**Background**

An online toy and gadget brand wants a palm-sized quadcopter with a camera for first-time pilots, who fly it at home and in the garden. Its returns in this class come from parcel damage, hard landings and batteries or propellers that the buyer can't change. The aircraft should look like the large machines that film crews use, not like a flat toy.

**Goals**

- Hover for 10 minutes on a 3.7 V lithium battery, at about 11 W.
- Send a live 720p picture to a phone.
- Let the user set the picture's tilt over at least 20 degrees across the horizon. It must stay put in flight.
- Hold height and position indoors with hands off the sticks.
- Let the buyer change battery and propellers without tools.

**Constraints**

- At most 150 x 150 mm in plan with the rotors turning, 80 mm high and 70 g ready to fly.
- At least 10 mm between camera and floor at any tilt.
- A hard landing that puts 20 N upward on any one foot leaves no lasting bend.
- A blocked rotor loses its power within 0.1 s.
- The kit's charging lead ends in a micro-USB plug and gives 5 V at 0.5 A.
- Use is in dry, calm air.
- Volume is 200,000 a year. Factory cost is at most 16 euros with battery, without handset and packaging.
- The maker is a consumer products firm with moulding, painting, sheet metal, machining, tube work, die-cutting and electronics assembly. Its suppliers cover castings, stampings, rubber, springs, turned parts, motors, cells and cameras.

## Design

### What 10 minutes and 20 N ask for

I budget 60 g, so each of four rotors lifts 15 g in hover. At 11 W a 3.7 V cell gives 3 A. A 600 mAh cell then lasts 0.6 / 3 h = 12 minutes, and 10 minutes use five sixths of it.

20 N on one foot of a 60 g aircraft is 34 g of deceleration. That load sizes the arms.

### Layout: a high body on an H

A slim body stands high between the rotors, with the front camera under its nose. It is tilted 15° nose-up. This makes room for the camera, and the body lies level when the aircraft pitches 15° forward. Two fore-and-aft booms carry the motors, 77 mm apart, and one sloping strut joins each boom to the body.

| Choice | Taken | Alternative | Why it loses |
|---|---|---|---|
| Arms | rigid | folding | The rigid frame sweeps 137 x 132 mm, inside 150. Hinges would add play and flex the motor leads. |
| Frame | two booms, two struts | four arms from the body | Four highly loaded sockets in thin flanks instead of two. |
| Arm material | aluminium tube | nylon tube of the same section | 20 N x 38.5 mm / 9.0 mm³ = 86 MPa, even without holes. Damp nylon yields near 45 MPa. |
| Motors | brushed | brushless | Three-phase bridges need 24 power switches instead of 4, against the cost aim. |
| Position hold | downward camera and barometer | barometer alone | It senses height but not sideways drift. |

### Rotors and motors

The propellers sweep 55 mm. Ideal hover power goes as one over diameter, so 46 mm propellers would need about 13 W and drain the whole cell in 10 minutes.

| Each rotor | Needed (estimate) | Motor gives |
|---|---|---|
| Hover, 15 g, 20,500 rpm | 0.7 mN m | 1.0 rated |
| Flat out, 28 g, 28,000 rpm | 1.3 mN m | 3.0 peak at standstill, but 3.0 x (1 - 28 / 46) = 1.2 at this speed and 3.7 V; in bursts |

Flat out the motors need about 3.9 V, so only a nearly full cell gives the whole 112 g, 1.8 times the 63 g that the pieces add up to. At 3.7 V it is about 106 g, 1.7 times. The drive is direct from a 7 x 16 mm coreless motor, on its own bushes. Diagonal rotors turn the same way and the two pairs turn opposite ways, so the torques cancel. Each propeller is pressed on the 1 mm shaft by three flats that crush 0.025 mm each. Along the whole bore, 3.6 mm, they would need a pull of about 30 N (estimate), and with the body held that bends a boom: 30 x 38.5 / 6 = 193 MPa. So they grip over the top 1.4 mm only, and below that they just guide. The propeller then comes off at about 30 x 1.4 / 3.6 = 12 N, under the 20 N for which the booms are sized. The same grip slips at 12 N x 0.5 mm = 6 mN m, twice the motor's peak; trials must confirm both.

### Arms and the landing load

Boom and strut are 5.5 x 0.5 mm tube in 6063-T6. The worst boom section is at the port through which the leads turn into the strut. About 6 mm³ of section modulus is left there: 20 x 38.5 / 6 = 128 MPa, against a yield of about 170.

Each tee is two nylon halves, 0.2 mm apart, with a bore 0.03 mm under the tube, so three screws really clamp. Pegs in the upper half enter the tubes, key them and keep the leads off the screws.

The strut is bonded 9.4 mm deep in a shoulder on the side plate. One foot twists it with 0.57 N m. In the tee a single peg and its screw key it: 570 / 5 = 114 N on each wall, and 114 / (2.5 x 0.5) = 91 MPa on the peg, over nylon's 45. Unless the clamp's friction takes about half the twist, the peg crushes. The bond, less the strut's notches, bears 153 mm² x 5 MPa x 2.75 mm = 2.1 N m.

Each motor pod is a cap and a leg closed on the boom by a latch and one screw. Four crush ribs in the leg grip the motor.

### Battery, boards and charging

The cell is 20 mm wide and sets the body's width. Its case leaves 0.9 mm over the 9 mm cell for swelling, slides in from the tail and snaps in with two detents, which let go at about 8 N (estimate).

Flat out the aircraft takes 7.5 A, and 16 A for an instant if all rotors stand. Cell and connector bear 18 A briefly. The flight board lies above the battery, the video board in the belly. A shunt under each motor switch lets the controller cut a stalled motor, which takes 3.9 A at full throttle and 3.7 V. Under a fixed limit of 2.5 A it would keep its power below 2.5 / 3.9 = 64 % throttle, or 64 x 3.7 / 3.0 = 79 % with the cell down to 3.0 V. So the limit is 2.5 A x throttle x cell voltage / 3.7 V, which is always 64 % of what a stalled motor takes. A turning one takes 1.75 / 3.9 = 45 % flat out, and a smaller share in hover. A start from rest stays over the limit up to 36 % of the motor's free speed, for about 54 g mm² x 1,730 rad/s / 2.3 mN m = 41 ms (estimate), so the cut waits 70 ms.

The charger sits in the battery case, takes 0.45 A from micro-USB and stops outside 0 to 45 °C at the cell. With dry use, plain vents serve both it and the WiFi module; whether they carry off the module's 0.9 W and the charger's heat has to be measured.

### A camera that stays where it is put

The front camera tilts on two pins in a yoke, 10° up and 15° down. An O-ring on each pin, squeezed by a quarter, gives friction, about 13 N mm for the two together (estimate). The camera weighs under 4 g with its centre less than 10 mm from the axis, so holding it takes under 0.4 N mm. A servo would add cost and mass for a setting that can be made by hand before take-off. The second camera looks straight down from a level bulge in the sloping belly.

### Leads out of the propellers' way

Each motor's two 0.55 mm leads loop under it, climb a groove in the leg, and run through boom and strut to a plug on the flight board. FEP cover keeps them thin. The front camera's four wires run through its hollow hanger, with a loop for the tilt. The control aerial, a 30 mm quarter wave, leaves by the left window.

### Materials and processes at 200,000 a year

| Pieces | Material | Process | What it asks of the shape |
|---|---|---|---|
| Two shells | ABS | moulded, painted | about 1 mm walls, draft |
| Side plates, shoulders, bay, post, gimbal, camera housing | ABS | moulded in colour | slides for cross holes; shoulders open along the strut |
| Battery tray and lid | orange ABS | moulded | stepped joint for cement |
| Tees, pod caps, legs, propellers | PA6 | moulded | splits through the tube axes; latch that can flex |
| Booms, struts | 6063-T6 | tube sawn, drilled, anodised | struts notched at one end |
| Light guide | PC | moulded | arrows joined by a strip |
| Lens window | PC | die-cut | flat disc |
| Pads | foam | die-cut | flat blocks |
| Three boards | FR4 | placed and reflowed | |

For the cost aim, only the two shells are painted, one boom and one strut serve both sides, and all 29 screws are 1.4 mm in four lengths. Motors, cell, cameras, WiFi module and its aerial, connectors, switch, O-rings and screws are bought.

### Assembly and service

1. Press the motors into the legs. Screw and cement each shoulder to its side plate, and bond in the strut.
2. Press caps and upper tee onto the tubes, thread the leads past the pegs, then close legs and lower tee from below.
3. Join both arms to the battery bay, fit the flight board and plug in the motors.
4. Fit post, downward camera and video board in the lower shell, and plug in both cameras. The closed gimbal waits on its lead, since it would hide three screws.
5. Lower in the frame, close the top, fix the gimbal, slide in the battery and press on the propellers.

The buyer changes battery and propellers. A motor change means opening the body, because its contacts are threaded before they go into the plug. A bent strut takes its shoulder and side plate with it.

### Check against the brief

| Target | Verdict |
|---|---|
| 10 minutes, 3.7 V, 11 W | Not shown: 12 minutes at 60 g, but 12 x (60 / 63)^1.5 = 11 at 63 g, from a new cell drained flat. The capacity left at cut-off must be measured, then the flight timed |
| 720p live picture | Camera gives 720p at 15 frames/s; link to be tested |
| Tilt of 20° across the horizon | Met: 25° |
| Tilt stays put in flight | To be tested; a hard landing may shift it |
| Height and position hold | To be tested |
| No tools | Battery slides out by hand. Propellers come off at about 12 N on paper, which puts 12 x 38.5 / 6 = 77 MPa in a boom; to be tested |
| 150 x 150 x 80 mm | Met: 137 x 132 x 70 mm |
| 70 g | Met on paper: 60 g budget, about 63 g as the pieces add up; to be weighed |
| 10 mm under the camera | Met: 12 mm at 15° down |
| 20 N on one foot | Open: tubes and bond hold on paper, but the strut's peg in the tee doesn't without friction. The tee needs a longer branch with two more pegs, or proof of its grip. Pods, tees, the shoulder's seat and the side plate are not proven; their stresses must be worked out, then tested |
| Blocked rotor off in 0.1 s | On paper 70 ms at any throttle, by firmware; to be tested, above all at low throttle, where a stalled motor takes less current |
| Micro-USB, 5 V, 0.5 A | Met: 0.45 A |
| Dry, calm air | Met; nothing is sealed |
| Film-crew look | High body and slung camera; to be judged by buyers |
| Parcel damage | Not shown; needs drop tests in the packaging |
| 16 euros | Not costed; brushed motors, shared tubes and little paint serve it, but a priced parts list must come before release |

Weak spots that stay open: flat out, the motors run 30 % over rated torque, so only in bursts, which the firmware must limit to a time that the motor's supplier has yet to give. The motor cut-out is firmware with no separate stop circuit; the brand must still say whether that will do. If the program hangs, a rotor could run on against a finger, so a watchdog with its own clock resets the controller within 0.1 s. Pull-downs on the motor switches then hold the motors off, and they stay off until the pilot starts them again. The booms yield at about 26 N on a foot.

Three tests come next, and all three hold up the release:

1. Block a rotor at every throttle setting, on a full and on a nearly empty cell, and time the cut. Quick starts must not trip it.
2. Freeze the program with the rotors turning and time the stop.
3. Mould trial hubs and measure pull-off force and slip.

design.py (build123d, millimetres) builds the pieces and their assembly, and ends with product, the parts list, where each made piece names the folder of its shop programs. Its other words: bodies: what moves as one, the first standing still; joins: how the copies of a body hold; joints: a tree, each at 0 in the pose drawn; holds_by: the pair that keeps a setting, or hand, or load; stops: copies that meet at the end of a range; cables: drawn only; order: each copy with the way it comes from, and how far; show: about six seconds of the product at work; yearly: how many are made in a year; spec: the ratings, loads, sizes and flows of such a product; drives: what moves each axis; tools: tool points with their payload; balances: it walks, flies, swims or balances. Part 1 of 3:

FILE: design.py
"""Mini camera quadcopter: z up, the nose toward -y, the aircraft's left side toward +x."""
import math
from functools import cache

from build123d import *


# Frame
BOOM_X, BOOM_Z, POD_Y = 41.2, 26.2, 38.5  # where the motor axes cross the booms
POD_LEAN = 2  # the motors lean inboard
STRUT_SLOPE, STRUT_SWEEP = 41, 12
TUBE_D, TUBE_WALL = 5.5, 0.5
SLEEVE_D = 7.3
BOOM_LENGTH = 66
STRUT_FROM, STRUT_TO = 4.5, 36  # measured from the boom's axis
WIRE_WAY_D, BOOM_PORT_D = 4.4, 2.6
TEE_LENGTH, TEE_BRANCH = 22.6, 10.4
TEE_SCREW_Y, BRANCH_SCREW_AT = 8, 7.6
SHOULDER_D, SHOULDER_MOUTH, SHOULDER_SCREW_AT, SHOULDER_BOSS_TOP = 7.8, 26.6, 28.5, 5.1
BOND_GAP, NOTCH_W, NOTCH_L = 0.02, 1.5, 3  # the strut is bonded in its socket, where two keys enter the notches in its end
PEG_HOLE_D, PEG_END, PEG_PILOT_TOP = 2.5, 2.15, 2.4  # pegs are pressed into the tubes, key them and sheathe the screws
SPLIT_GAP = 0.2  # between the halves of a sleeve, so that its screw draws them onto the tube
SLEEVE_BOSS_D, SLEEVE_BOSS_TOP = 3, 4.25

# Cross-head tapping screws, 1.4 mm
SCREW_D, SCREW_HEAD_D, SCREW_HEAD_H = 1.4, 2.7, 1.16
PILOT_D, CLEAR_D, RECESS_D, BOSS_D, TOWER_D = 1.1, 1.6, 3, 3.2, 4.6
DRAFT, LEAD_IN, PLAY, GRIP = 1, 0.3, 0.1, 0.03

# Coreless motor 7 x 16 and its pod; z = 0 lies on the boom's axis
MOTOR_D, MOTOR_L, SHAFT_D, SHAFT_OUT, MOTOR_FACE = 7, 16, 1, 5, 6.5
POD_D, CROWN_D, CROWN_TOP, CROWN_CHAMFER, CROWN_HOLE_D = 10.2, 9.6, 7.4, 0.8, 3.9
CROWN_WINDOWS, CROWN_WINDOW_W, CROWN_SILL, CROWN_RING_R = 8, 1.6, 4.1, 2.8
WAIST_Z, WAIST_D, CONE_D, FOOT_D, LEG_WALL = -11.3, 9.9, 8.2, 4.2, 0.9
LEG_WINDOW_W, LEG_WINDOW_TOP, LEG_SILL = 1.6, -6.2, -11.1
GROOVE_W, FLUTE_W, FLUTE_TOP = 1.7, 1.9, -5.2  # inner grooves carry the leads
RIB_D, RIB_CRUSH, RIB_TOP, MOTOR_END_PLAY = 0.8, 0.15, -1, 0.15  # four crush ribs grip the motor, hardest at their feet
POD_SOCKET_END, POD_SCREW_AT = 11.8, 10
LOOP_W, LOOP_GAP, LOOP_TOP, LOOP_BAR, LOOP_END, LOOP_IN, LOOP_OUT = 5.8, 3.6, 0.9, -2.5, -3.6, 5.55, 6.2
BARB_W, BARB_OUT, BARB_TOP, BARB_NOSE = 3.3, 6.05, -0.5, -1.7
BARB_PLAY = 0.15  # the loop's bar passes the barb by this much when the cap is seated

# Propeller; z = 0 lies in the blades' plane
PROP_Z, HUB_D, HUB_BOTTOM, HUB_TOP = 10.8, 3.3, -3.2, 2.8
HUB_BORE, HUB_FLATS, HUB_FLOOR = 1.1, 0.475, MOTOR_FACE + SHAFT_OUT - PROP_Z  # three flats grip the shaft, and the floor stops it
HUB_GUIDE, HUB_GRIP_L = 0.52, 1.5  # below the grip the flats stand clear and only guide, so that the propeller comes off by hand
DIMPLE_D, DIMPLE_DEEP = 1, 0.8  # in the hub's top
BLADE_EDGE, BLADE_CAMBER = 0.36, 0.04
BLADE = [  # radius, width ahead, width behind, pitch angle, thickness
    (1, 1.1, 1.1, 32, 1.1), (4.3, 2.4, 2.3, 26, 0.95), (7.6, 3.6, 3.2, 21, 0.85), (10.9, 3.6, 3.6, 18, 0.8), (14.2, 3.3, 3.7, 16, 0.8),
    (17.5, 2.9, 3.5, 14, 0.75), (20.8, 2.5, 3.1, 13, 0.7), (24.1, 2.1, 2.5, 12, 0.7), (27.4, 1.3, 1.4, 11, 0.65)]
ROTORS = {  # side, end, hand (1 turns anticlockwise from above), angle of the blades
    "front left": (1, -1, -1, -56), "front right": (-1, -1, 1, -55), "rear right": (-1, 1, -1, 18), "rear left": (1, 1, 1, -36)}

# Fuselage, in its own frame: x across, y aft along the battery, z square to it
NOSE_UP, BODY_AT = 15, (0, -0.6, 45.9)
WALL = 1
NOSE_TOP, NOSE_LOW = (5, -40.4, 12), (4.3, -39.2, 1.5)
CHEEK_TOP, CHEEK_LOW = (13.85, -20.7, 14.4), (12.85, -17.8, -4.5)
JAW, CHIN, CHIN_R = (12.7, -12, -7.5), (7.9, -10.1, -11.3), 25
FLANK_END, BILGE_END, KEEL_END = (12.7, 30.4, -7.5), (9.9, 30.3, -10.8), (0, 30.2, -12.4)
SEAM = [(-40.4, 12), (-8, 15.1), (26, 12.6)]  # arc between the top shell and what lies under it
BAND = [(13.85, -20.7), (13.3, 2), (11.4, 26)]  # the seam's arc in plan, behind the cheek
LEDGE = [(13.7, -14, 11.5), (13.7, 26, 10.3), (11.4, 26, 12.4)]
TAIL_Y, RIM_LAND = 26, 0.5
CROWN = [  # station, half width of the middle panel, height of its edge, height of its middle, bulge of the flank
    (-40.4, 4.2, 14.2, 14.5, 0.15), (-35.5, 4.8, 15.3, 15.6, 0.45), (-30.6, 5.4, 16.1, 16.5, 0.45), (-25.6, 6, 16.8, 17.2, 0.3), (-20.7, 6.4, 17.3, 17.8, 0.15),
    (-9, 6.8, 17.9, 18.4, 0.1), (2.7, 6.8, 17.6, 18.2, 0.1), (14.3, 6.3, 16.5, 17.1, 0.1), (26, 5.5, 14.9, 15.5, 0.05)]
BROW = [(-40.5, 12.1), (-39.2, 14.05), (-36, 15.55)]  # arc that rounds the nose
LIP_OUT, LIP_IN, LIP_DEEP, TAIL_WALL_Z = 1.25, 2.1, 0.8, 10.4
OPENING = [(-20.9, 20), (-17.3, -4.2), (-11.9, -7), (40, -7), (40, 20)]  # where the side plates sit
SILL_Z = OPENING[2][1]
PLATE_TAIL = [(30.8, -7), (30.5, -2.3), (27.3, -2.3), (27.1, 1.3), (29.2, 1.3), (28.9, 7.2), (26, 10.6), (26, 20)]
WINDOWS = [[(1.6, 6.8), (3.8, 6.7), (3.8, -1.2), (1.6, -1.2)], [(4.8, 6.7), (16.4, 6.3), (17.4, 3.4), (15.5, -1.2), (4.8, -1.2)]]
PANEL_LINE, GROOVE_DEEP, GROOVE_WIDE = [(2, 10.6), (2.7, 6.5)], 0.2, 0.4
OCTAGON = [(-9.3, 8.9), (-14.3, 5.3), (-14.5, -0.4), (-11.1, -5), (-6, -5.2), (-2.3, -2.4), (-2.1, 3.8), (-5, 8.2)]  # the shoulder's face
OCTAGON_X, OCTAGON_FLARE = 15.3, 0.5
TENON_Y, TENON_Z, TENON_ROOT, TENON_END = (-12.6, -3.6), (-2.9, 6.6), 13.7, (11.6, 12.45)  # seats the shoulder in the plate; its end slopes from foot to top
TAB_SCREW, TAB_ROOT, TAB_W, TAB_T = (-0.2, 4), (-3.6, 4.4), 4, 1  # the screwed tab behind the shoulder
KNUCKLE_AT, KNUCKLE_D, KNUCKLES = (14.3, -16.9), 2.4, [(0.3, 2.6), (3, 6)]  # ahead of the shoulder: from, to
SILL_LIP, KEEPER_Y = (10.7, 11.55), (0.5, 6.5)  # a fork on the side plate straddles the lower shell's lip
LUG_X, LUG_FLOOR, LUG_FACE, LUG_ROOT = 16.8, 1.3, (21.2, 25.1, 7), (18.2, 26.2, 9.1)  # face and root: from, to, top
LUG_SCREW, EAR_FROM, EAR_TO, EAR_TOP = (14.3, 22.7), 19.1, 24.2, 6.3
BULGE_W, BULGE_FRONT, BULGE_REAR, BULGE_Z, DOWN_LENS_Y = 11.2, -2.1, 11.5, 28.9, 3.6  # level with the floor
VENT_X, VENT_Y, VENT_W, TAIL_VENT_X, TAIL_VENT_W, TAIL_VENT_DEEP = (1.3, 3.9), (17.5, 26.5), 1.2, (-5.4, 0, 5.4), 3.6, 2.4  # air for the video board
NOSE_SCREW, CHIN_SCREW, BELLY_SCREW = (0, -36.2), (9.7, -16.9), (9, 26.8)  # belly screws
TOWER_TOP, TOP_PILOT, TAIL_SCREW_Z = 8.3, 5.6, 12.9
BUTTON = [(1.5, 24.2), (2.4, 22.4), (4.6, 18.6), (4.1, 17), (0, 15.8)]  # half the slit round the power tab
BUTTON_SLIT, BUTTON_RING_Y, BUTTON_RING_D = 0.5, 19.4, 3
NECK_T, SWITCH_Y, SWITCH_H, SWITCH_GAP = 0.6, 17, 1.6, 0.2  # the tab bends in its thinned neck
ARROWS = [(13, 3.2), (9.5, 3.8), (6, 4.4)]  # light windows: station, width
ARROW_LENGTH, GUIDE_SEAT, GUIDE_W, GUIDE_FROM, GUIDE_TO, GUIDE_T = 2.4, 16, 6, 4, 14.8, 1.2

# Battery and its bay
CASE_W, CASE_BOTTOM, CASE_SEAM, CASE_TOP, CASE_FRONT, CASE_WALL = 22.4, -2.9, 3.2, 9.1, -10.6, 1.05  # a tenth of the cell's thickness stays free over it, for it to swell
NOSE_TAPER, NOSE_TAPER_L, MOUTH_CHAMFER = 1, 1.8, 0.5  # lead the battery into its bay
LAP_Y, LAP_H = (-7.5, 27), 0.6  # stepped joint of tray and lid
GRIP_FROM, GRIP_TO, GRIP_TOP, GRIP_R = 26.6, 33, 11.2, 1.8
GRIP_RIB_Y, GRIP_RIB_W, GRIP_RIB_OUT, GRIP_RIB_Z = (30.2, 32.2), 1, 0.9, (-1.8, 8.4)
CASE_VENT_X, CASE_VENT_TOP = (-2.6, 0, 2.6), 8.6  # air for the charger
SNOUT_W, SNOUT_H, SNOUT_FRONT = 8.2, 5.2, -16.4
CELL_T, CELL_W, CELL_L, CELL_TAPE, CELL_FRONT = 9, 20, 35.5, 4.5, -9.3  # largest sizes of a 902035 with its protection circuit
PAD_W, PAD_H, PAD_T = 14, 7, 1.5  # keeps the charger's heat from the cell's end
POWER_W, POWER_H, POWER_PITCH, POWER_PIN_D, POWER_SOCKET_L, POWER_PLUG_L = 6, 3, 2.54, 1, 4.6, 2.4
DETENT_X, DETENT_Y, DETENT_W, DETENT_L, DETENT_H, TONGUE_W, TONGUE_ROOT, TONGUE_TIP = 8.6, 22.6, 1.2, 1.8, 0.85, 3.2, 15, 24.5
DETENT_RELEASE = 55  # degrees: the ramp that lets the battery go, at about 8 N
DECK_Z, DECK_W, DECK_FRONT, DECK_REAR, SKIRT_Z, SKIRT_X = 9.3, 24.4, -18.9, 25, 4.8, 11.3
DECK_TOP = DECK_Z + WALL
WIRE_NOTCH, AERIAL_NOTCH, CLIMB_X = (-13.4, -3.6), (11.9, 13.7), 11.8  # leads climb between battery and side plate
HOLDER_REAR = SNOUT_FRONT - 0.2
PLUG_Y = HOLDER_REAR - WALL  # the face that carries the pins
RAIL_X, RAIL_TOP = 9.3, CASE_BOTTOM - 0.05
USB_W, USB_H = 8.6, 3.2  # opening for a micro-USB B socket

# Boards
BOARD_T = 0.8
FLIGHT_Z = 11.8
FLIGHT_TOP = FLIGHT_Z + BOARD_T
FLIGHT_EDGE = [(7, -26.6), (7, -13.6), (10.3, -13.6), (10.3, 9), (8, 20.4)]  # half the outline
FLIGHT_SCREWS, FLIGHT_RESTS = [(4.6, -15.2), (-4.6, -15.2)], [(4.3, 17.8), (-4.3, 17.8)]
FLIGHT_BOSS_FOOT, HOOK_W, HOOK_REACH, HOOK_Y = 7, 2.2, 0.8, FLIGHT_EDGE[-1][1] + PLAY  # hooks behind the rests take the rear edge
MOTOR_SOCKET_X, MOTOR_SOCKET_Y = 7.2, {-1: -10.6, 1: -5.2}  # front and rear motor
EZ_W, EZ_L, EZ_H, EZ_PITCH, EZ_WALL = 4.2, 4.5, 1.55, 1.2, 0.55  # Molex Pico-EZmate, two poles
SUPPLY_PAD_X, SUPPLY_PAD_Y = 5.3, -23.6
AERIAL_PAD, BAROMETER_AT, BAROMETER_H, FOAM_W, FOAM_T, FOAM_R = (6.6, 15), (0, -9.4), 1, 4, 4, 1
VIDEO_Z, VIDEO_W, VIDEO_FROM, VIDEO_TO, VIDEO_PILOT = -7.1, 17.4, -11.6, 24, 3.7
VIDEO_SCREW, VIDEO_REST, VIDEO_SOCKET_X, DOWN_SOCKET_Y, WIFI_Y = (6.4, -2.8), (6.4, 21.5), 4.2, 23.3, 12.3
WIFI_W, WIFI_H, WIFI_BASE, WIFI_PORT, COAX_PLUG_D, COAX_PIN_D = 15.4, 2.4, 0.8, (6.1, -4.5), 2, 1.4  # ESP32-S3-MINI-1U and its MHF III socket
FOIL_L, FOIL_W, FOIL_T, FOIL_AT = 18, 7, 0.2, (-28.8, 6.4)  # the WiFi aerial, inside the left cheek
CHARGE_Y, CHARGE_W, CHARGE_BOTTOM, CHARGE_TOP = 28.2, 19.6, -1.8, 10
CHARGE_PAD, THERMISTOR_PAD, CHARGE_LAMP_X, LAMP_HOLE_D = (8.2, 0.1), (8.2, 7.2), 6.4, 1.2
LINK_SOCKET_Y, VIDEO_SOCKET_Y = FLIGHT_EDGE[0][1] + 0.7, VIDEO_FROM + 0.7  # the sockets' mouths
SH_H, SH_L, SH_PITCH, SH_PLUG_H, SH_PLUG_IN, SH_PLUG_OUT = 2.9, 4.25, 1, 1.8, 3, 2  # JST SH: a plug is one pitch wider than its poles, a socket two

# Camera post, in the fuselage's frame
POST_Y, POST_D, POST_TOP, POST_END = -25.6, 12, 0.5, -9
SPIGOT_D, SPIGOT_FLAT, SPIGOT_TOP, PLUG_WAY, POST_PILOT = 9.9, 3.7, -4.4, 5.6, 4.5
POST_STEPS = [(12.8, -11.7), (12, -13), (11.2, -17)]  # the gimbal's collar: diameter, lower end
POST_BOTTOM = POST_STEPS[-1][1]
POST_SCREW_X, CROSS_SCREW_X, CROSS_SCREW_Z, POST_KEY_W, POST_KEY_Y = 4.3, 4.7, -7, 4, -33
CLASP_Z, CLASP_Y = (-10.2, -7.9), -32.8
ARM_W, ARM_TOP, CAMERA_LEAD_Z = 9.6, -13.6, VIDEO_Z + BOARD_T + SH_H / 2

# Yoke and camera, about the tilt axis
PIVOT_AT = (0, -25.5, 23)
TILT_UP, TILT_DOWN = 10, 15
YOKE_X, YOKE_Z, YOKE_FLAT, YOKE_SIDE_BACK, YOKE_BACK, HANGER_FRONT = 10.2, 8.6, 4.3, 4.8, 7.9, 5
YOKE_BOSS_D, YOKE_BOSS_IN, YOKE_BOSS_OUT, PIN_D, PIN_HOLE_D = 7, 8.7, 10.8, 2.8, 3
O_RING_BORE, O_RING_CORD, JOURNAL_D, GLAND_D, GLAND_DEEP = 3.5, 1, 3.6, 5.1, 1.2  # O-rings, squeezed by a quarter, hold the tilt with about 13 N mm
DOWEL_AT, DOWEL_D, DOWEL_L, DOWEL_FLATS = (5.5, -6), 2.4, 2.5, 2.34  # a round pin crushes the flats of a six-sided hole
RING_D, RING_L, TRUNNION_D, DOME_D, DOME_END_D, DOME_L = 17, 2.9, 5.6, 13, 8, 2.6
BARREL_REAR_D, BARREL_FRONT_D, BARREL_FRONT = 15.2, 13.8, -16.4
BARREL_SEAT_D, DOME_FLOOR = 14.8, 1.2
GLASS_D, GLASS_T, APERTURE_D, APERTURE_FLAT, APERTURE_T = 12.4, 0.5, 10.6, 4.4, 1.1
BEZEL_D, BEZEL_STEP, BEZEL_RINGS = 11.9, 0.9, [5, 4.2, 3.3, 2.4]
BEZEL_FRONT = BARREL_FRONT + GLASS_T + PLAY + APERTURE_T
BEZEL_BACK = BEZEL_FRONT + BEZEL_STEP * len(BEZEL_RINGS) + WALL
SENSOR_W, SENSOR_T, LENS_D, LENS_L, DOWN_LENS_D, DOWN_LENS_L = 8, 2.5, 5, 3.2, 7, 3.4  # camera heads
POCKET_W, POCKET_WALL, POCKET_DEEP, POCKET_PLAY, LEDGE_IN, PLUG_WAY_H = 5.4, 1.1, 1.8, 0.04, 3.3, 3.2  # square seats clock the heads
SENSOR_BACK = BEZEL_BACK + PLAY + LENS_L + SENSOR_T

MOTOR_WIRE, SIGNAL_WIRE, POWER_WIRE, COAX_WIRE = 0.55, 0.45, 1.2, 0.81

BODY = Pos(BODY_AT) * Rot(-NOSE_UP, 0, 0)
PIVOT = Pos(PIVOT_AT)
SIDES = (1, -1)


def tee_place(side):
    """Origin where boom and strut cross; z is square to both tubes."""
    return Pos(side * BOOM_X, 0, BOOM_Z) * Rot(0, side * STRUT_SLOPE, 0)


def strut_place(side):
    """x runs up the strut."""
    return tee_place(side) * Rot(0, 0, 180 + STRUT_SWEEP if side > 0 else -STRUT_SWEEP)


def pod_place(side, end):
    """z is the motor's axis, y points along the boom to the tee."""
    return Pos(side * BOOM_X, end * POD_Y, BOOM_Z) * Rot(0, -side * POD_LEAN, 0) * Rot(0, 0, 180 if end > 0 else 0)


def point(place, x, y, z):
    return (place * Pos(x, y, z)).position


def way(place, x, y, z):
    return point(place, x, y, z) - place.position


def at(x, y, z, normal=(0, 0, 1)):
    return Plane((x, y, z), z_dir=normal)


def outline(plane, points, radius=0):
    """Sketch of a polygon, facing along the plane's normal."""
    turning = sum(a[0] * b[1] - a[1] * b[0] for a, b in zip(points, [*points[1:], points[0]]))
    with BuildSketch(plane) as sketch:
        Polygon(*(points if turning > 0 else points[::-1]), align=None)
        if radius:
            fillet(sketch.vertices(), radius)
    return sketch.sketch


def oblong(z, x0, x1, y0, y1, radius=0, down=False):
    """Sketch of a rectangle at height z."""
    flip = -1 if down else 1
    return outline(Plane((0, 0, z), (1, 0, 0), (0, 0, flip)), [(x0, flip * y0), (x1, flip * y0), (x1, flip * y1), (x0, flip * y1)], radius)


def disc(plane, d):
    with BuildSketch(plane) as sketch:
        Circle(d / 2)
    return sketch.sketch


def both_sides(half):
    """A whole outline from its half at x >= 0."""
    return [*half, *((-x, y) for x, y in reversed(half) if x)]


def on_arc(three, t):
    """Height at t of the circular arc through three points (t, height)."""
    arc = Edge.make_three_point_arc(*((a, b, 0) for a, b in three))
    centre = arc.arc_center
    return centre.Y + math.sqrt(arc.radius ** 2 - (t - centre.X) ** 2)


def facet(corners, inside, inset=0):
    """The plane through three corners, facing away from the point inside."""
    a, b, c = map(Vector, corners)
    normal = (b - a).cross(c - a).normalized()
    normal *= 1 if normal.dot(a - Vector(inside)) > 0 else -1
    return Plane(a - normal * inset, z_dir=normal)


def across(a, b):
    """Corners of the facet that runs across the aircraft through two points."""
    return a, b, (a[0] + 1, a[1], a[2])


def faceted(facets, inside, inset=0, symmetric=True):
    """A convex body bounded by flat facets."""
    if symmetric:
        facets = facets + [[(-x, y, z) for x, y, z in f] for f in facets if abs(facet(f, inside).z_dir.X) > 1e-6]
    with BuildPart() as body:
        Box(120, 120, 60)
        for corners in facets:
            split(bisect_by=facet(corners, inside, inset), keep=Keep.BOTTOM)
    return body.part


# ---------------------------------------------------------------- the fuselage's skin

@cache
def hull(inset=0):
    """The faceted body from which the lower shell is cut."""
    keel = [across(NOSE_LOW, CHIN), across(CHIN, KEEL_END)]
    sides = [(NOSE_TOP, NOSE_LOW, CHEEK_TOP), (JAW, FLANK_END, CHEEK_TOP), (NOSE_LOW, CHEEK_LOW, CHIN), (JAW, CHIN, BILGE_END), (JAW, FLANK_END, BILGE_END)]
    with BuildPart() as body:
        add(faceted(keel, (0, 0, 0), inset))
        fillet(body.edges().filter_by(Axis.X).sort_by_distance((0, *CHIN[1:]))[0], CHIN_R - inset)
        add(faceted([across(NOSE_TOP, NOSE_LOW), across(KEEL_END, FLANK_END), *sides], (0, 0, 0), inset), mode=Mode.INTERSECT)
    return body.part


@cache
def bulge(inset=0):
    """The level housing of the downward camera."""
    corner = lambda x, y, z: tuple(point(BODY.inverse(), x, y, z))
    front, rear = corner(BULGE_W / 2, BULGE_FRONT, BULGE_Z), corner(BULGE_W / 2, BULGE_REAR, BULGE_Z)
    above = (rear[0] + 0.15, rear[1] + 0.5, rear[2] + 5)
    roof = SILL_Z - 2 + 2 * inset
    facets = [across(front, rear), across(front, corner(0, BULGE_FRONT, BULGE_Z + 5)), across(rear, above), (front, rear, above), across((0, 0, roof), (0, 1, roof))]
    return faceted(facets, corner(0, DOWN_LENS_Y, BULGE_Z + 2), inset)


@cache
def under_seam(drop=0):
    """All that lies below the top shell's seam."""
    front, rear = (-50, on_arc(SEAM, -50) - drop), (45, on_arc(SEAM, 45) - drop)
    with BuildPart() as body:
        with BuildSketch(Plane.YZ):
            with BuildLine():
                ThreePointArc(front, (SEAM[1][0], SEAM[1][1] - drop), rear)
                Polyline(rear, (rear[0], -40), (front[0], -40), front)
            make_face()
        extrude(amount=40, both=True)
    return body.part


def half_width(y):
    """Half the width of the top shell."""
    if y >= CHEEK_TOP[1]:
        return on_arc([(b, a) for a, b in BAND], y)
    return NOSE_TOP[0] + (CHEEK_TOP[0] - NOSE_TOP[0]) * (y - NOSE_TOP[1]) / (CHEEK_TOP[1] - NOSE_TOP[1])


@cache
def plan(inset, tail):
    """The top shell's outline in plan, drawn in by inset, as an upright prism that ends at tail."""
    slant = math.atan2(CHEEK_TOP[0] - NOSE_TOP[0], CHEEK_TOP[1] - NOSE_TOP[1])
    nose = (half_width(NOSE_TOP[1] + inset) - inset / math.cos(slant), NOSE_TOP[1] + inset)
    cheek = (CHEEK_TOP[0] - inset, CHEEK_TOP[1] + inset * math.tan(slant / 2))
    middle, end = ((half_width(y) - inset, y) for y in (BAND[1][1], tail))
    with BuildPart() as body:
        with BuildSketch():
            with BuildLine():
                for s in SIDES:
                    Line((s * nose[0], nose[1]), (s * cheek[0], cheek[1]))
                    ThreePointArc(*((s * x, y) for x, y in (cheek, middle, end)))
                for x, y in (nose, end):
                    Line((-x, y), (x, y))
            make_face()
        extrude(amount=25)
    return body.part


def crown_section(row, drop):
    y, ridge_x, ridge_z, top, swell = row
    rim, ridge = Vector(half_width(y), on_arc(SEAM, y) + RIM_LAND - drop), Vector(ridge_x, ridge_z - drop)
    flank = (rim + ridge) / 2 + (ridge - rim).normalized().rotate(Axis.Z, -90) * swell
    with BuildSketch(Plane.XZ.offset(-y)) as sketch:
        with BuildLine():
            for s in SIDES:
                Line((s * rim.X, TOWER_TOP - 1), (s * rim.X, rim.Y))
                ThreePointArc(*((s * p.X, p.Y) for p in (rim, flank, ridge)))
            ThreePointArc((-ridge.X, ridge.Y), (0, top - drop), (ridge.X, ridge.Y))
            Line((-rim.X, TOWER_TOP - 1), (rim.X, TOWER_TOP - 1))
        make_face()
    return sketch.sketch


@cache
def crown(drop=0):
    """The curved top, lofted in two lengths that meet at the cheek's corner."""
    with BuildPart() as body:
        loft([crown_section(row, drop) for row in CROWN if row[0] <= CHEEK_TOP[1]])
        loft([crown_section(row, drop) for row in CROWN if row[0] >= CHEEK_TOP[1]])
        if not drop:
            with BuildSketch(Plane.YZ):
                with BuildLine():
                    ThreePointArc(*BROW)
                    Polyline(BROW[2], (BROW[2][0], 20), (BROW[0][0], 20), BROW[0])
                make_face()
            extrude(amount=10, both=True, mode=Mode.SUBTRACT)
    return body.part


def arrow(y, width, grow=0):
    """Sketch of one light window."""
    half = [(0, y - ARROW_LENGTH / 2 - grow), (width / 2 + grow, y + 0.1 - grow), (width / 2 + grow, y + 0.7 + grow), (0, y + ARROW_LENGTH / 2 + grow)]
    return outline(Plane.XY.offset(GUIDE_SEAT), both_sides(half))


def screw_towers():
    """Screws that enter the lower shell from below: place, and the height of the tower's top."""
    return [(*NOSE_SCREW, TOWER_TOP), *((s * CHIN_SCREW[0], CHIN_SCREW[1], TOWER_TOP) for s in SIDES), *((s * BELLY_SCREW[0], BELLY_SCREW[1], SILL_Z) for s in SIDES)]


@cache
def post_socket(grow=0):
    """The keyed recess in the chin that takes the camera post."""
    with BuildPart() as body:
        extrude(disc(at(0, POST_Y, POST_TOP + grow, (0, 0, -1)), POST_D + 2 * (PLAY + grow)), 14, taper=-0.6)
        half = POST_KEY_W / 2 + PLAY + grow
        extrude(oblong(POST_TOP + grow, -half, half, POST_KEY_Y - PLAY - grow, POST_Y, down=True), 6)
    return body.part


def plug_slot(grow=0):
    """The camera's plug and lead pass through this slot in the socket."""
    with BuildPart() as slot:
        extrude(oblong(CAMERA_LEAD_Z - 0.8 - grow, -PLUG_WAY / 2 - grow, PLUG_WAY / 2 + grow, POST_Y + 2 - grow, POST_Y + POST_D / 2 + 2), 10, taper=-DRAFT)
    return slot.part


def corner_cut(a, b, inward):
    """Section of a lead-in at the bay's mouth: the corner lies at a (aft) and b, and the wall on the inward side of b."""
    return [(a - 2 * MOUTH_CHAMFER, b - inward * MOUTH_CHAMFER), (a + MOUTH_CHAMFER, b - inward * MOUTH_CHAMFER), (a + MOUTH_CHAMFER, b + 2 * inward * MOUTH_CHAMFER)]


def camera_cheeks():
    """Four ribs in the bulge take the downward camera's square head between them."""
    seat, top = (SENSOR_W + POCKET_PLAY) / 2, BULGE_Z + WALL + SENSOR_T + 0.6
    with BuildPart() as ribs:
        for s in SIDES:
            for end in SIDES:
                _, y, z = point(BODY.inverse(), 0, DOWN_LENS_Y + end * POCKET_W / 2, top)
                section = [(seat, z - 5), (seat, z - 0.8), (seat + LEAD_IN, z), (BULGE_W / 2, z), (BULGE_W / 2, z - 5)]
                extrude(outline(Plane.XZ.offset(-y), [(s * x, z) for x, z in section]), POCKET_WALL / 2, both=True)
        add(bulge(WALL / 2), mode=Mode.INTERSECT)
    return ribs.part


# ---------------------------------------------------------------- fuselage pieces

@cache
def make_lower_shell():
    lens = point(BODY.inverse(), 0, DOWN_LENS_Y, BULGE_Z + WALL / 2)
    with BuildPart() as inside:  # towers, socket, bosses and lips
        for x, y, top in screw_towers():
            extrude(disc(at(x, y, top, (0, 0, -1)), TOWER_D - 0.3), 24, taper=-0.6)
        extrude(disc(at(0, POST_Y, POST_TOP + WALL, (0, 0, -1)), POST_D + 2 * (PLAY + WALL)), 14, taper=-0.6)
        extrude(oblong(POST_TOP + WALL, -POST_KEY_W / 2 - WALL, POST_KEY_W / 2 + WALL, NOSE_SCREW[1], POST_Y, down=True), 8, taper=-DRAFT)
        for s in SIDES:
            for x, y in (VIDEO_SCREW, VIDEO_REST):
                extrude(disc(at(s * x, y, VIDEO_Z, (0, 0, -1)), BOSS_D if y < 0 else 2), 6, taper=-DRAFT)
            extrude(oblong(SILL_Z + 1, s * SILL_LIP[0], s * SILL_LIP[1], JAW[1] + 1, BELLY_SCREW[1] - 3.5, down=True), 5, taper=-DRAFT)
        add(hull(WALL / 2), mode=Mode.INTERSECT)
        for s in SIDES:  # the chin's towers are flattened to clear the side plates
            extrude(oblong(SILL_Z + 2, s * (JAW[0] - WALL + PLAY), s * CHEEK_TOP[0], OPENING[1][0] - PLAY, JAW[1]), 6, taper=-0.6, mode=Mode.SUBTRACT)
    with BuildPart() as shell:
        add(hull())
        add(bulge())
        add(under_seam(), mode=Mode.INTERSECT)
        extrude(outline(Plane.YZ, OPENING), 20, both=True, mode=Mode.SUBTRACT)
        add(hull(WALL), mode=Mode.SUBTRACT)
        add(bulge(WALL), mode=Mode.SUBTRACT)
        add(inside.part)
        add(camera_cheeks())
        # tail wall under the battery, and the vents
        extrude(oblong(SILL_Z, -11.5, 11.5, FLANK_END[1] - WALL, FLANK_END[1]), RAIL_TOP - SILL_Z, taper=0.6)
        extrude(outline(Plane.YZ, corner_cut(FLANK_END[1], RAIL_TOP, -1)), 12, both=True, mode=Mode.SUBTRACT)
        for x in TAIL_VENT_X:
            extrude(oblong(RAIL_TOP - TAIL_VENT_DEEP, x - TAIL_VENT_W / 2, x + TAIL_VENT_W / 2, FLANK_END[1] - 2, FLANK_END[1] + 1), 3, taper=-DRAFT, mode=Mode.SUBTRACT)
        for x in (s * x for s in SIDES for x in VENT_X):
            extrude(oblong(KEEL_END[2] - 1, x - VENT_W / 2, x + VENT_W / 2, *VENT_Y, 0.5), 3, mode=Mode.SUBTRACT)
        add(post_socket(), mode=Mode.SUBTRACT)
        for x, y, top in screw_towers():
            extrude(disc(at(x, y, top - WALL, (0, 0, -1)), RECESS_D - 0.1), 24, taper=-0.6, mode=Mode.SUBTRACT)
            extrude(disc(at(x, y, top, (0, 0, -1)), CLEAR_D), WALL, mode=Mode.SUBTRACT)
        for s in SIDES:
            extrude(disc(at(s * POST_SCREW_X, POST_Y, POST_TOP), CLEAR_D), WALL, mode=Mode.SUBTRACT)
            extrude(disc(at(s * VIDEO_SCREW[0], VIDEO_SCREW[1], VIDEO_Z, (0, 0, -1)), PILOT_D), VIDEO_PILOT, mode=Mode.SUBTRACT)
        add(plug_slot(), mode=Mode.SUBTRACT)
        extrude(disc(at(*lens), DOWN_LENS_D + 0.7), 2, both=True, mode=Mode.SUBTRACT)
    return shell.part


@cache
def tab_neck():
    """What is taken from under the power tab, so that it bends easily."""
    with BuildPart() as neck:
        extrude(outline(Plane.XY.offset(FLIGHT_Z + 2), both_sides(BUTTON[:2])), 6)
        add(crown(NECK_T), mode=Mode.INTERSECT)
    return neck.part


def button_ring():
    """The groove that marks where to press."""
    with BuildPart() as ring:
        with BuildSketch(at(0, BUTTON_RING_Y, FLIGHT_TOP)):
            Circle(BUTTON_RING_D / 2)
            Circle(BUTTON_RING_D / 2 - BUTTON_SLIT, mode=Mode.SUBTRACT)
        extrude(amount=6)
        add(crown(GROOVE_DEEP), mode=Mode.SUBTRACT)
    return ring.part


@cache
def make_top_shell():
    with BuildPart() as room:
        add(crown(WALL))
        add(plan(LIP_IN, TAIL_Y), mode=Mode.INTERSECT)
        split(bisect_by=at(0, TAIL_Y - WALL, TAIL_SCREW_Z, way(Rot(DRAFT, 0, 0), 0, 1, 0)), keep=Keep.BOTTOM)
        # bosses, the button's stem and the light guide's seat
        for x, y, z in top_bosses():
            extrude(disc(at(x, y, z), BOSS_D), 10, taper=-DRAFT, mode=Mode.SUBTRACT)
        extrude(disc(at(0, SWITCH_Y, FLIGHT_TOP + SWITCH_H + SWITCH_GAP), 1.4), 4, taper=-DRAFT, mode=Mode.SUBTRACT)
        extrude(oblong(GUIDE_SEAT, -GUIDE_W / 2, GUIDE_W / 2, GUIDE_FROM, GUIDE_TO), 3, mode=Mode.SUBTRACT)
    with BuildPart() as lip:
        add(plan(LIP_OUT, TAIL_Y + 1))
        add(under_seam(LIP_DEEP), mode=Mode.SUBTRACT)
        extrude(oblong(TAIL_WALL_Z, -half_width(TAIL_Y) + LIP_IN - PLAY, half_width(TAIL_Y) - LIP_IN + PLAY, TAIL_Y - WALL, TAIL_Y + 1), 4)
        for x, y, z in top_bosses():
            extrude(disc(at(x, y, z), BOSS_D), 10, taper=-DRAFT)
    with BuildPart() as below:
        add(under_seam())
        add(lip.part, mode=Mode.SUBTRACT)
    with BuildPart() as shell:
        add(crown())
        add(below.part, mode=Mode.SUBTRACT)
        add(room.part, mode=Mode.SUBTRACT)
        for x, y, z in top_bosses():
            extrude(disc(at(x, y, z), PILOT_D + 0.05), TOP_PILOT, taper=0.6, mode=Mode.SUBTRACT)
        extrude(disc(at(0, TAIL_Y, TAIL_SCREW_Z, (0, -1, 0)), CLEAR_D), WALL + PLAY, mode=Mode.SUBTRACT)
        add(tab_neck(), mode=Mode.SUBTRACT)
        add(button_ring(), mode=Mode.SUBTRACT)
        with BuildSketch(Plane.XY.offset(FLIGHT_Z + 2)):  # the slit that frees the power tab
            with BuildLine() as slit:
                FilletPolyline(*both_sides(BUTTON), radius=1)
            trace(line_width=BUTTON_SLIT)
        extrude(amount=6, mode=Mode.SUBTRACT)
        for y, width in ARROWS:
            extrude(arrow(y, width, PLAY / 2), 4, mode=Mode.SUBTRACT)
    return shell.part


def top_bosses():
    return [(*NOSE_SCREW, TOWER_TOP), *((s * CHIN_SCREW[0], CHIN_SCREW[1], DECK_TOP) for s in SIDES)]


@cache
def make_light_guide():
    with BuildPart() as guide:
        for y, width in ARROWS:
            extrude(arrow(y, width), 3)
        add(crown(), mode=Mode.INTERSECT)
        extrude(oblong(GUIDE_SEAT, -GUIDE_W / 2, GUIDE_W / 2, GUIDE_FROM, GUIDE_TO, 0.5, down=True), GUIDE_T)
    return guide.part


SHOULDER = BODY.inverse() * strut_place(1)
PLATE_SCREW_HOLES = [  # in foot, lug and ear: start, direction, diameter, length
    ((*BELLY_SCREW, RAIL_TOP), (0, 0, -1), PILOT_D, RAIL_TOP - SILL_Z), ((*LUG_SCREW, LUG_FLOOR + WALL), (0, 0, -1), CLEAR_D, WALL), ((*CHIN_SCREW, TOWER_TOP), (0, 0, 1), CLEAR_D, WALL)]


def flank(inset=0):
    return facet((JAW, FLANK_END, CHEEK_TOP), (0, 0, 0), inset)


@cache
def plate_body(inset=0):
    """The left flank with its ledge and lug, as a solid."""
    root_x = JAW[0] - 1
    lug = lambda x, y0, y1, top: outline(Plane.YZ.offset(x), [(y0 + 1.35 * inset, LUG_FLOOR + inset), (y1 - inset, LUG_FLOOR + inset), (y1 - inset, top - 1.15 * inset), (y0 + 1.35 * inset, top - 1.15 * inset)])
    lug_at = lambda x: lug(x, *(f + (r - f) * (LUG_X - x) / (LUG_X - 13.2) for f, r in zip(LUG_FACE, LUG_ROOT)))
    with BuildPart() as body:
        extrude(oblong(SILL_Z - 2, 0, 20, -30, 40), 30)
        split(bisect_by=facet(LEDGE, (0, 0, 0), inset), keep=Keep.BOTTOM)
        add(plan(inset, TAIL_Y + 1))
        split(bisect_by=flank(inset), keep=Keep.BOTTOM)
        loft([lug_at(root_x), lug_at(LUG_X - inset)])
    return body.part


def keeper_slot(deep=0):
    """The slot of the side plate's fork, with its lead-in."""
    inner, outer, mouth, end = SILL_LIP[0] - PLAY, SILL_LIP[1] + PLAY, SILL_Z + 0.2, SILL_Z + 1.3
    section = [(inner - LEAD_IN, mouth - 1 - deep), (inner - LEAD_IN, mouth), (inner, mouth + LEAD_IN), (inner, end), (outer, end), (outer, mouth - 1 - deep)]
    with BuildPart() as slot:
        extrude(outline(Plane.XZ.offset(-KEEPER_Y[0]), section), KEEPER_Y[0] - KEEPER_Y[1])
    return slot.part


def tenon(grow=0):
    """The shoulder's tenon. Its lower and rear faces slope as the strut does, so that it leaves the mould."""
    sections = []
    for x in (TENON_ROOT, TENON_END[0] - grow):
        deep = TENON_ROOT - x
        y0, y1, z0, z1 = TENON_Y[0] - grow, TENON_Y[1] + grow - 0.55 * deep, TENON_Z[0] - grow + 0.82 * deep, TENON_Z[1] + grow
        sections.append(outline(Plane.YZ.offset(x), [(y0, z0), (y1, z0), (y1, z1), (y0, z1)]))
    with BuildPart() as body:
        loft(sections)
    return body.part


def knuckle(z0, z1):
    """One of the two round lugs ahead of the shoulder."""
    with BuildPart() as lug:
        with BuildSketch(Plane.XY.offset(z0)):
            with Locations(KNUCKLE_AT):
                Circle(KNUCKLE_D / 2)
                Rectangle(KNUCKLE_D, KNUCKLE_D, align=(Align.MAX, Align.CENTER))
        extrude(amount=z1 - z0)
    return lug.part


@cache
def make_side_plate_left():
    edge = [(y + PLAY / 2, z) for y, z in OPENING[:3]] + PLATE_TAIL
    with BuildPart() as fittings:  # battery rail, foot and ear
        extrude(outline(Plane.YZ.offset(RAIL_X), [(CASE_FRONT, RAIL_TOP - WALL - 0.05), (BELLY_SCREW[1], RAIL_TOP - WALL - 0.05), (BELLY_SCREW[1], RAIL_TOP - 0.02), (CASE_FRONT, RAIL_TOP - 0.02)]), OCTAGON_X - RAIL_X, taper=-0.6)
        add(plate_body(WALL / 2), mode=Mode.INTERSECT)
        foot = [(BELLY_SCREW[1] - BOSS_D / 2, SILL_Z), (BELLY_SCREW[1] + BOSS_D / 2, SILL_Z), (BELLY_SCREW[1] + BOSS_D / 2, RAIL_TOP), (BELLY_SCREW[1] - BOSS_D / 2, RAIL_TOP)]
        extrude(outline(Plane.YZ.offset(JAW[0] - WALL / 2), foot), -(JAW[0] - WALL / 2 - BELLY_SCREW[0] + BOSS_D / 2), taper=0.6)
        under_rail = RAIL_TOP - WALL
        fork = [(KEEPER_Y[0], SILL_Z + 0.2), (KEEPER_Y[1], SILL_Z + 0.2), (KEEPER_Y[1], under_rail + 0.3), (KEEPER_Y[0], under_rail + 0.3)]
        extrude(outline(Plane.YZ.offset(JAW[0] - WALL / 2), fork), SILL_LIP[0] - PLAY - WALL - JAW[0] + WALL / 2, taper=0.6)
        add(keeper_slot(), mode=Mode.SUBTRACT)
        extrude(oblong(TOWER_TOP, CHIN_SCREW[0] - 2, JAW[0] + WALL / 2, CHIN_SCREW[1] - 2, CHIN_SCREW[1] + 2), DECK_Z - TOWER_TOP)
    (y0, z0), (y1, z1) = PANEL_LINE
    with BuildPart() as line:
        extrude(outline(Plane.YZ.offset(RAIL_X), [(y0, z0), (y0 + GROOVE_WIDE, z0), (y1 + GROOVE_WIDE, z1), (y1, z1)]), OCTAGON_X - RAIL_X)
        add(plate_body(GROOVE_DEEP), mode=Mode.SUBTRACT)
    with BuildPart() as plate:
        add(plate_body())
        add([knuckle(*ends) for ends in KNUCKLES])
        extrude(disc(at(OCTAGON_X, *TAB_SCREW, (-1, 0, 0)), SLEEVE_BOSS_D), OCTAGON_X - JAW[0], taper=-DRAFT)
        add(plate_body(WALL), mode=Mode.SUBTRACT)
        add(fittings.part)
        extrude(outline(Plane.YZ.offset(2), edge), 30, mode=Mode.INTERSECT)
        add(under_seam(), mode=Mode.INTERSECT)
        add([line.part, tenon(PLAY / 2)], mode=Mode.SUBTRACT)
        for window in WINDOWS:
            extrude(outline(Plane.YZ.offset(RAIL_X), window, 0.4), OCTAGON_X - RAIL_X, mode=Mode.SUBTRACT)
        extrude(disc(at(OCTAGON_X, *TAB_SCREW, (-1, 0, 0)), PILOT_D), OCTAGON_X - RAIL_X, mode=Mode.SUBTRACT)
        extrude(disc(at(*LUG_SCREW, LUG_FLOOR, (0, 0, -1)), RECESS_D - PLAY), LUG_FLOOR - SILL_Z, taper=4, mode=Mode.SUBTRACT)  # room for the screw's head
        for start, direction, d, length in PLATE_SCREW_HOLES:
            extrude(disc(at(*start, direction), d), length, mode=Mode.SUBTRACT)
    return plate.part


def mirrored(part):
    with BuildPart() as other:
        mirror(part, about=Plane.YZ)
    return other.part


def make_side_plate_right():
    return mirrored(make_side_plate_left())


@cache
def shoulder_foot():
    """The faceted foot that lies on the left side plate, in the fuselage's frame."""
    with BuildPart() as foot:
        for x in (JAW[0] - WALL, OCTAGON_X):
            with BuildSketch(Plane.YZ.offset(x)):
                Polygon(*OCTAGON, align=None)
                if x < OCTAGON_X:
                    offset(amount=(OCTAGON_X - x) * OCTAGON_FLARE, kind=Kind.INTERSECTION)
        loft()
        split(bisect_by=flank(), keep=Keep.TOP)
    return foot.part


def shoulder_tab():
    """The tab's edge runs along the strut, with draft."""
    along = way(SHOULDER, 1, 0, 0)
    with BuildPart() as tab:
        for s in SIDES:
            with BuildSketch(Plane(Vector(OCTAGON_X + TAB_T / 2, 0, 0) + along * s * TAB_T / 2 / along.X, (0, 1, 0), (1, 0, 0))):
                SlotCenterPoint((Vector(TAB_SCREW) + Vector(TAB_ROOT)) / 2, TAB_SCREW, TAB_W - s * PLAY / 2)
        loft()
        extrude(disc(at(OCTAGON_X, *TAB_SCREW, (1, 0, 0)), CLEAR_D), TAB_T, mode=Mode.SUBTRACT)
    return tab.part


@cache
def tab_relief():
    """Room under the tab, for the side plate's boss and for the mould."""
    with BuildPart() as relief:
        with BuildSketch(Plane.YZ.offset(OCTAGON_X)):
            with Locations((OCTAGON[-1][0] - WALL, TAB_SCREW[1] - TAB_W + 0.5)):
                Rectangle(2 * TAB_W, 3 * TAB_W, align=Align.MIN)
            Polygon(*OCTAGON, align=None, mode=Mode.SUBTRACT)
        extrude(amount=TAB_W, dir=way(SHOULDER, 1, 0, 0))
    return relief.part


@cache
def make_shoulder_left():
    """Drawn in the strut's frame, along whose axis its mould opens."""
    slope, length = math.tan(math.radians(0.6)), 17
    with BuildPart() as sleeve:  # with the gusset that takes the strut's screw
        extrude(disc(at(SHOULDER_MOUTH, 0, 0, (1, 0, 0)), SHOULDER_D), length, taper=-0.6)
        with BuildSketch(Plane.XY.offset(-SHOULDER_BOSS_TOP)):
            with Locations((SHOULDER_SCREW_AT, 0)):
                Circle(SLEEVE_BOSS_D / 2)
            Polygon(*((x, s * (SLEEVE_BOSS_D / 2 + wider)) for x, s, wider in ((SHOULDER_SCREW_AT, 1, 0), (SHOULDER_SCREW_AT, -1, 0), (STRUT_TO, -1, 0.2), (STRUT_TO, 1, 0.2))), align=None)
        extrude(amount=SHOULDER_BOSS_TOP - TUBE_D / 2)
        split(bisect_by=Plane(SHOULDER.inverse() * Location(Plane.YZ.offset(OCTAGON_X - WALL))), keep=Keep.TOP)
    with BuildPart() as foot:
        add(shoulder_foot())
        add(tab_relief(), mode=Mode.SUBTRACT)
        add([shoulder_tab(), tenon()])
        split(bisect_by=facet([(TENON_END[0], 0, TENON_Z[0]), (TENON_END[0], 1, TENON_Z[0]), (TENON_END[1], 0, TENON_Z[1])], (0, 0, 0)), keep=Keep.TOP)
    seat = TUBE_D / 2 + BOND_GAP
    mouth = seat + (STRUT_TO - SHOULDER_MOUTH) * slope
    with BuildPart() as room:  # socket and wire way, less the keys
        revolve(outline(Plane.XY, [(SHOULDER_MOUTH, 0), (SHOULDER_MOUTH, mouth + 0.2), (SHOULDER_MOUTH + LEAD_IN, mouth), (STRUT_TO, seat), (STRUT_TO, WIRE_WAY_D / 2),
                                   (SHOULDER_MOUTH + length, WIRE_WAY_D / 2 + 0.15), (SHOULDER_MOUTH + length, 0)]), Axis.X)
        for s in SIDES:
            key = [(STRUT_TO - NOTCH_L + 0.6, NOTCH_W / 2 - 0.25), (STRUT_TO - NOTCH_L + 1, NOTCH_W / 2 - BOND_GAP), (STRUT_TO, NOTCH_W / 2)]
            extrude(outline(Plane.XZ.offset(s * WIRE_WAY_D / 2), key + [(x, -z) for x, z in key[::-1]]), s * WALL, mode=Mode.SUBTRACT)
    with BuildPart() as shoulder:
        add(sleeve.part)
        add(SHOULDER.inverse() * foot.part)
        add(room.part, mode=Mode.SUBTRACT)
        extrude(disc(at(SHOULDER_SCREW_AT, 0, 0, (0, 0, -1)), PILOT_D), SHOULDER_BOSS_TOP, mode=Mode.SUBTRACT)
    return shoulder.part

def make_shoulder_right():
    return mirrored(make_shoulder_left())


@cache
def make_battery_bay():
    ear_z, holder_w = LUG_FLOOR + WALL, POWER_W + 2 * WALL
    holder_front, plug_top = PLUG_Y - POWER_PLUG_L - WALL, CASE_SEAM + POWER_H / 2
    with BuildPart() as bay:
        extrude(oblong(DECK_Z, -DECK_W / 2, DECK_W / 2, DECK_FRONT, DECK_REAR, 0.5), WALL)
        for s in SIDES:
            # skirts guide the battery; their ears reach into the side plates' lugs
            extrude(oblong(DECK_Z, s * SKIRT_X, s * DECK_W / 2, WIRE_NOTCH[1], DECK_REAR - 0.5, down=True), DECK_Z - SKIRT_Z, taper=0.6)
            x, y = LUG_SCREW
            ear = [(SKIRT_X + PLAY, EAR_FROM), (x - 1.9, EAR_FROM), (x + SCREW_D, y - 0.7), (x + SCREW_D, EAR_TO), (SKIRT_X + PLAY, EAR_TO)]
            extrude(oblong(SKIRT_Z, s * (SKIRT_X + 2 * PLAY), s * (DECK_W / 2 + 0.06), EAR_FROM + PLAY, EAR_TO - PLAY), DECK_Z - SKIRT_Z, taper=0.6)
            extrude(outline(Plane.XY.offset(ear_z), [(s * a, b) for a, b in ear]), EAR_TOP - ear_z, taper=0.6)
            extrude(disc(at(s * x, y, ear_z), PILOT_D), EAR_TOP - ear_z, mode=Mode.SUBTRACT)
            extrude(disc(at(s * CHIN_SCREW[0], CHIN_SCREW[1], DECK_Z), CLEAR_D), WALL, mode=Mode.SUBTRACT)
            extrude(oblong(DECK_Z, s * (SKIRT_X - 0.6), s * DECK_W, *WIRE_NOTCH), WALL, mode=Mode.SUBTRACT)
            # a sprung tongue, whose window takes the battery's detent
            for edge in SIDES:
                x = s * DETENT_X + edge * TONGUE_W / 2
                extrude(oblong(DECK_Z, x, x + edge * WALL, TONGUE_ROOT, DECK_REAR), WALL, mode=Mode.SUBTRACT)
            extrude(oblong(DECK_Z, s * DETENT_X - TONGUE_W / 2, s * DETENT_X + TONGUE_W / 2, TONGUE_TIP, DECK_REAR), WALL, mode=Mode.SUBTRACT)
            extrude(oblong(DECK_Z, s * DETENT_X - DETENT_W / 2 - PLAY, s * DETENT_X + DETENT_W / 2 + PLAY, DETENT_Y - DETENT_L / 2, DETENT_Y + DETENT_L / 2), WALL, mode=Mode.SUBTRACT)
            # lead-in on the skirt's end
            extrude(outline(Plane.XY.offset(SKIRT_Z), [(s * x, y) for y, x in corner_cut(DECK_REAR - 0.5, SKIRT_X, 1)]), DECK_Z - SKIRT_Z, mode=Mode.SUBTRACT)
        extrude(outline(Plane.YZ, corner_cut(DECK_REAR, DECK_Z, 1)), SKIRT_X, both=True, mode=Mode.SUBTRACT)
        extrude(oblong(DECK_TOP, SKIRT_X - 0.2, DECK_W, *AERIAL_NOTCH, down=True), DECK_TOP, taper=-0.6, mode=Mode.SUBTRACT)
        for x, y in FLIGHT_SCREWS + FLIGHT_RESTS:
            extrude(disc(at(x, y, DECK_TOP), BOSS_D if (x, y) in FLIGHT_SCREWS else 2), FLIGHT_Z - DECK_TOP, taper=DRAFT)
        for x, y in FLIGHT_SCREWS:
            extrude(disc(at(x, y, DECK_Z, (0, 0, -1)), BOSS_D), DECK_Z - FLIGHT_BOSS_FOOT, taper=DRAFT)
            extrude(disc(at(x, y, FLIGHT_BOSS_FOOT), PILOT_D), FLIGHT_Z - FLIGHT_BOSS_FOOT, mode=Mode.SUBTRACT)
        for x, y in FLIGHT_RESTS:
            nose, lip = HOOK_Y - HOOK_REACH, FLIGHT_TOP - GRIP
            hook = [(HOOK_Y, DECK_TOP), (HOOK_Y + WALL + 0.2, DECK_TOP), (HOOK_Y + WALL, lip + WALL + 0.2), (nose, lip + WALL + 0.2), (nose, lip + 0.2), (nose + LEAD_IN, lip), (HOOK_Y, lip)]
            extrude(outline(Plane.YZ.offset(x), hook), HOOK_W / 2, both=True)
            extrude(oblong(DECK_Z, x - HOOK_W / 2, x + HOOK_W / 2, nose, HOOK_Y), WALL, mode=Mode.SUBTRACT)
        # boss for the top shell's tail screw
        extrude(oblong(DECK_TOP, -BOSS_D / 2, BOSS_D / 2, DECK_REAR - 4, DECK_REAR), TAIL_SCREW_Z + SCREW_D - DECK_TOP, taper=0.6)
        extrude(disc(at(0, DECK_REAR, TAIL_SCREW_Z, (0, -1, 0)), PILOT_D), 4, mode=Mode.SUBTRACT)
        # holder of the battery plug, cored from above
        extrude(oblong(DECK_TOP, -holder_w / 2 - PLAY, holder_w / 2 + PLAY, holder_front - 2 * PLAY, HOLDER_REAR + PLAY, down=True), DECK_TOP - plug_top + POWER_H, taper=0.6)
        extrude(oblong(plug_top + WALL, -POWER_W / 2, POWER_W / 2, PLUG_Y - POWER_PLUG_L, PLUG_Y - PLAY), DECK_TOP, taper=-0.6, mode=Mode.SUBTRACT)
        extrude(oblong(plug_top, -POWER_W / 2, POWER_W / 2, PLUG_Y - POWER_PLUG_L, PLUG_Y, down=True), POWER_H, mode=Mode.SUBTRACT)
        extrude(oblong(CASE_SEAM + 0.8, -POWER_PITCH + 0.4, POWER_PITCH - 0.4, holder_front - 1, HOLDER_REAR + 1, down=True), POWER_H, mode=Mode.SUBTRACT)
    return bay.part


# ---------------------------------------------------------------- battery

@cache
def case_half(up, inset=0):
    """The upper (up = 1) or lower half of the battery case, as a solid."""
    half, depth = CASE_W / 2 - inset, (CASE_TOP - CASE_SEAM if up > 0 else CASE_SEAM - CASE_BOTTOM) - inset
    with BuildPart() as body:
        extrude(oblong(CASE_SEAM, -half, half, CASE_FRONT + inset, GRIP_TO - inset, down=up < 0), (GRIP_TOP - CASE_SEAM - inset) if up > 0 else depth, taper=0.6)
        if up > 0:
            fillet([e for e in body.edges().group_by(Axis.Z)[-1] if e.center().Y > 0], GRIP_R - inset)
            extrude(oblong(CASE_SEAM + depth, -CASE_W, CASE_W, SNOUT_FRONT, GRIP_FROM + inset), 5, mode=Mode.SUBTRACT)
        rim, nose = CASE_TOP if up > 0 else CASE_BOTTOM, CASE_FRONT + NOSE_TAPER_L
        tapers = [[(s * (CASE_W / 2 - NOSE_TAPER), CASE_FRONT, CASE_SEAM), (s * CASE_W / 2, nose, CASE_SEAM), (s * CASE_W / 2 - s * PLAY, nose, rim)] for s in SIDES]
        for corners in (*tapers, across((0, CASE_FRONT, rim - up * NOSE_TAPER), (0, nose, rim))):
            split(bisect_by=facet(corners, (0, 0, CASE_SEAM), inset), keep=Keep.BOTTOM)
        half = SNOUT_W / 2 - inset
        extrude(oblong(CASE_SEAM, -half, half, SNOUT_FRONT + inset, CASE_FRONT + 2, down=up < 0), SNOUT_H / 2 - inset)
    return body.part


def battery_half(up):
    down, inner = up < 0, CASE_W / 2 - CASE_WALL
    socket_rear = SNOUT_FRONT + CASE_WALL + POWER_SOCKET_L
    reach = (GRIP_TOP - CASE_SEAM if up > 0 else CASE_SEAM - CASE_BOTTOM) - CASE_WALL / 2
    with BuildPart() as half:
        add(case_half(up))
        add(case_half(up, CASE_WALL), mode=Mode.SUBTRACT)
        for s in SIDES:  # ribs that back the socket and hold the charge board
            extrude(oblong(CASE_SEAM, s * (POWER_W / 2 - 0.8), s * (SNOUT_W / 2 - CASE_WALL / 2), socket_rear, socket_rear + CASE_WALL, down=down), SNOUT_H / 2 - CASE_WALL / 2)
            extrude(oblong(CASE_SEAM, s * (inner - 1), s * (inner + CASE_WALL / 2), CHARGE_Y + BOARD_T + PLAY, CHARGE_Y + BOARD_T + PLAY + WALL, down=down), reach - 0.2 * (up > 0), taper=-0.6)
            extrude(disc(at(s * POWER_PITCH / 2, SNOUT_FRONT, CASE_SEAM, (0, 1, 0)), POWER_PIN_D + 0.5), CASE_WALL, mode=Mode.SUBTRACT)
            for y in GRIP_RIB_Y:  # ribs to draw the battery by
                rib = oblong(CASE_SEAM, s * (inner + CASE_WALL / 2), s * (CASE_W / 2 + GRIP_RIB_OUT), y - GRIP_RIB_W / 2, y + GRIP_RIB_W / 2, down=down)
                extrude(rib, abs(GRIP_RIB_Z[up > 0] - CASE_SEAM), taper=0.6)
            play = 0 if down else PLAY / 2  # the tray's lip, and the lid's rebate for it
            lap = oblong(CASE_SEAM, s * (inner - 4 * play), s * (inner + CASE_WALL / 2 + play), LAP_Y[0] - play, LAP_Y[1] + play)
            extrude(lap, LAP_H + play, mode=Mode.ADD if down else Mode.SUBTRACT)
        # a wall between the socket's poles keeps it from the cell
        extrude(oblong(CASE_SEAM, -CASE_WALL / 2, CASE_WALL / 2, socket_rear, socket_rear + CASE_WALL, down=down), SNOUT_H / 2 - CASE_WALL / 2)
        extrude(disc(at(CHARGE_LAMP_X, GRIP_TO, CASE_SEAM, (0, -1, 0)), LAMP_HOLE_D), CASE_WALL + PLAY, mode=Mode.SUBTRACT)
        if down:
            extrude(oblong(CASE_BOTTOM, -USB_W / 2, USB_W / 2, CHARGE_Y + BOARD_T - 0.2, CHARGE_Y + BOARD_T - 0.2 + USB_H), CASE_WALL, mode=Mode.SUBTRACT)
            extrude(oblong(CASE_BOTTOM + CASE_WALL, -inner + 3, inner - 3, CHARGE_Y - CASE_WALL, CHARGE_Y), 1.2)
        else:
            extrude(oblong(GRIP_TOP - CASE_WALL / 2, -inner + 3, inner - 3, GRIP_FROM + CASE_WALL / 2, CHARGE_Y, down=True), 1.8)
            for x in CASE_VENT_X:
                extrude(oblong(CASE_SEAM, x - VENT_W / 2, x + VENT_W / 2, GRIP_TO - 2, GRIP_TO + 1), CASE_VENT_TOP - CASE_SEAM, taper=0.6, mode=Mode.SUBTRACT)
            for s in SIDES:  # detents
                ramp = [(DETENT_Y - DETENT_L / 2, CASE_TOP), (DETENT_Y + DETENT_L / 2, CASE_TOP), (DETENT_Y + DETENT_L / 2 - DETENT_H / math.tan(math.radians(DETENT_RELEASE)), CASE_TOP + DETENT_H), (DETENT_Y + 0.2, CASE_TOP + DETENT_H)]
                extrude(outline(Plane.YZ.offset(s * DETENT_X), ramp), DETENT_W / 2, both=True)
    return half.part


def make_battery_tray():
    return battery_half(-1)


def make_battery_lid():
    return battery_half(1)


def make_cell():
    with BuildPart() as cell:
        extrude(oblong(0, -CELL_W / 2, CELL_W / 2, CELL_TAPE, CELL_L), CELL_T)
        fillet(cell.edges().filter_by(Axis.Y), 0.3 * CELL_T)
        extrude(oblong(1.4, -7.5, 7.5, 0, CELL_TAPE), 3.6)  # protection circuit under tape
    return cell.part


def make_cell_pad():
    with BuildPart() as pad:
        extrude(oblong(0, -PAD_W / 2, PAD_W / 2, -PAD_H / 2, PAD_H / 2, FOAM_R), PAD_T)
    return pad.part
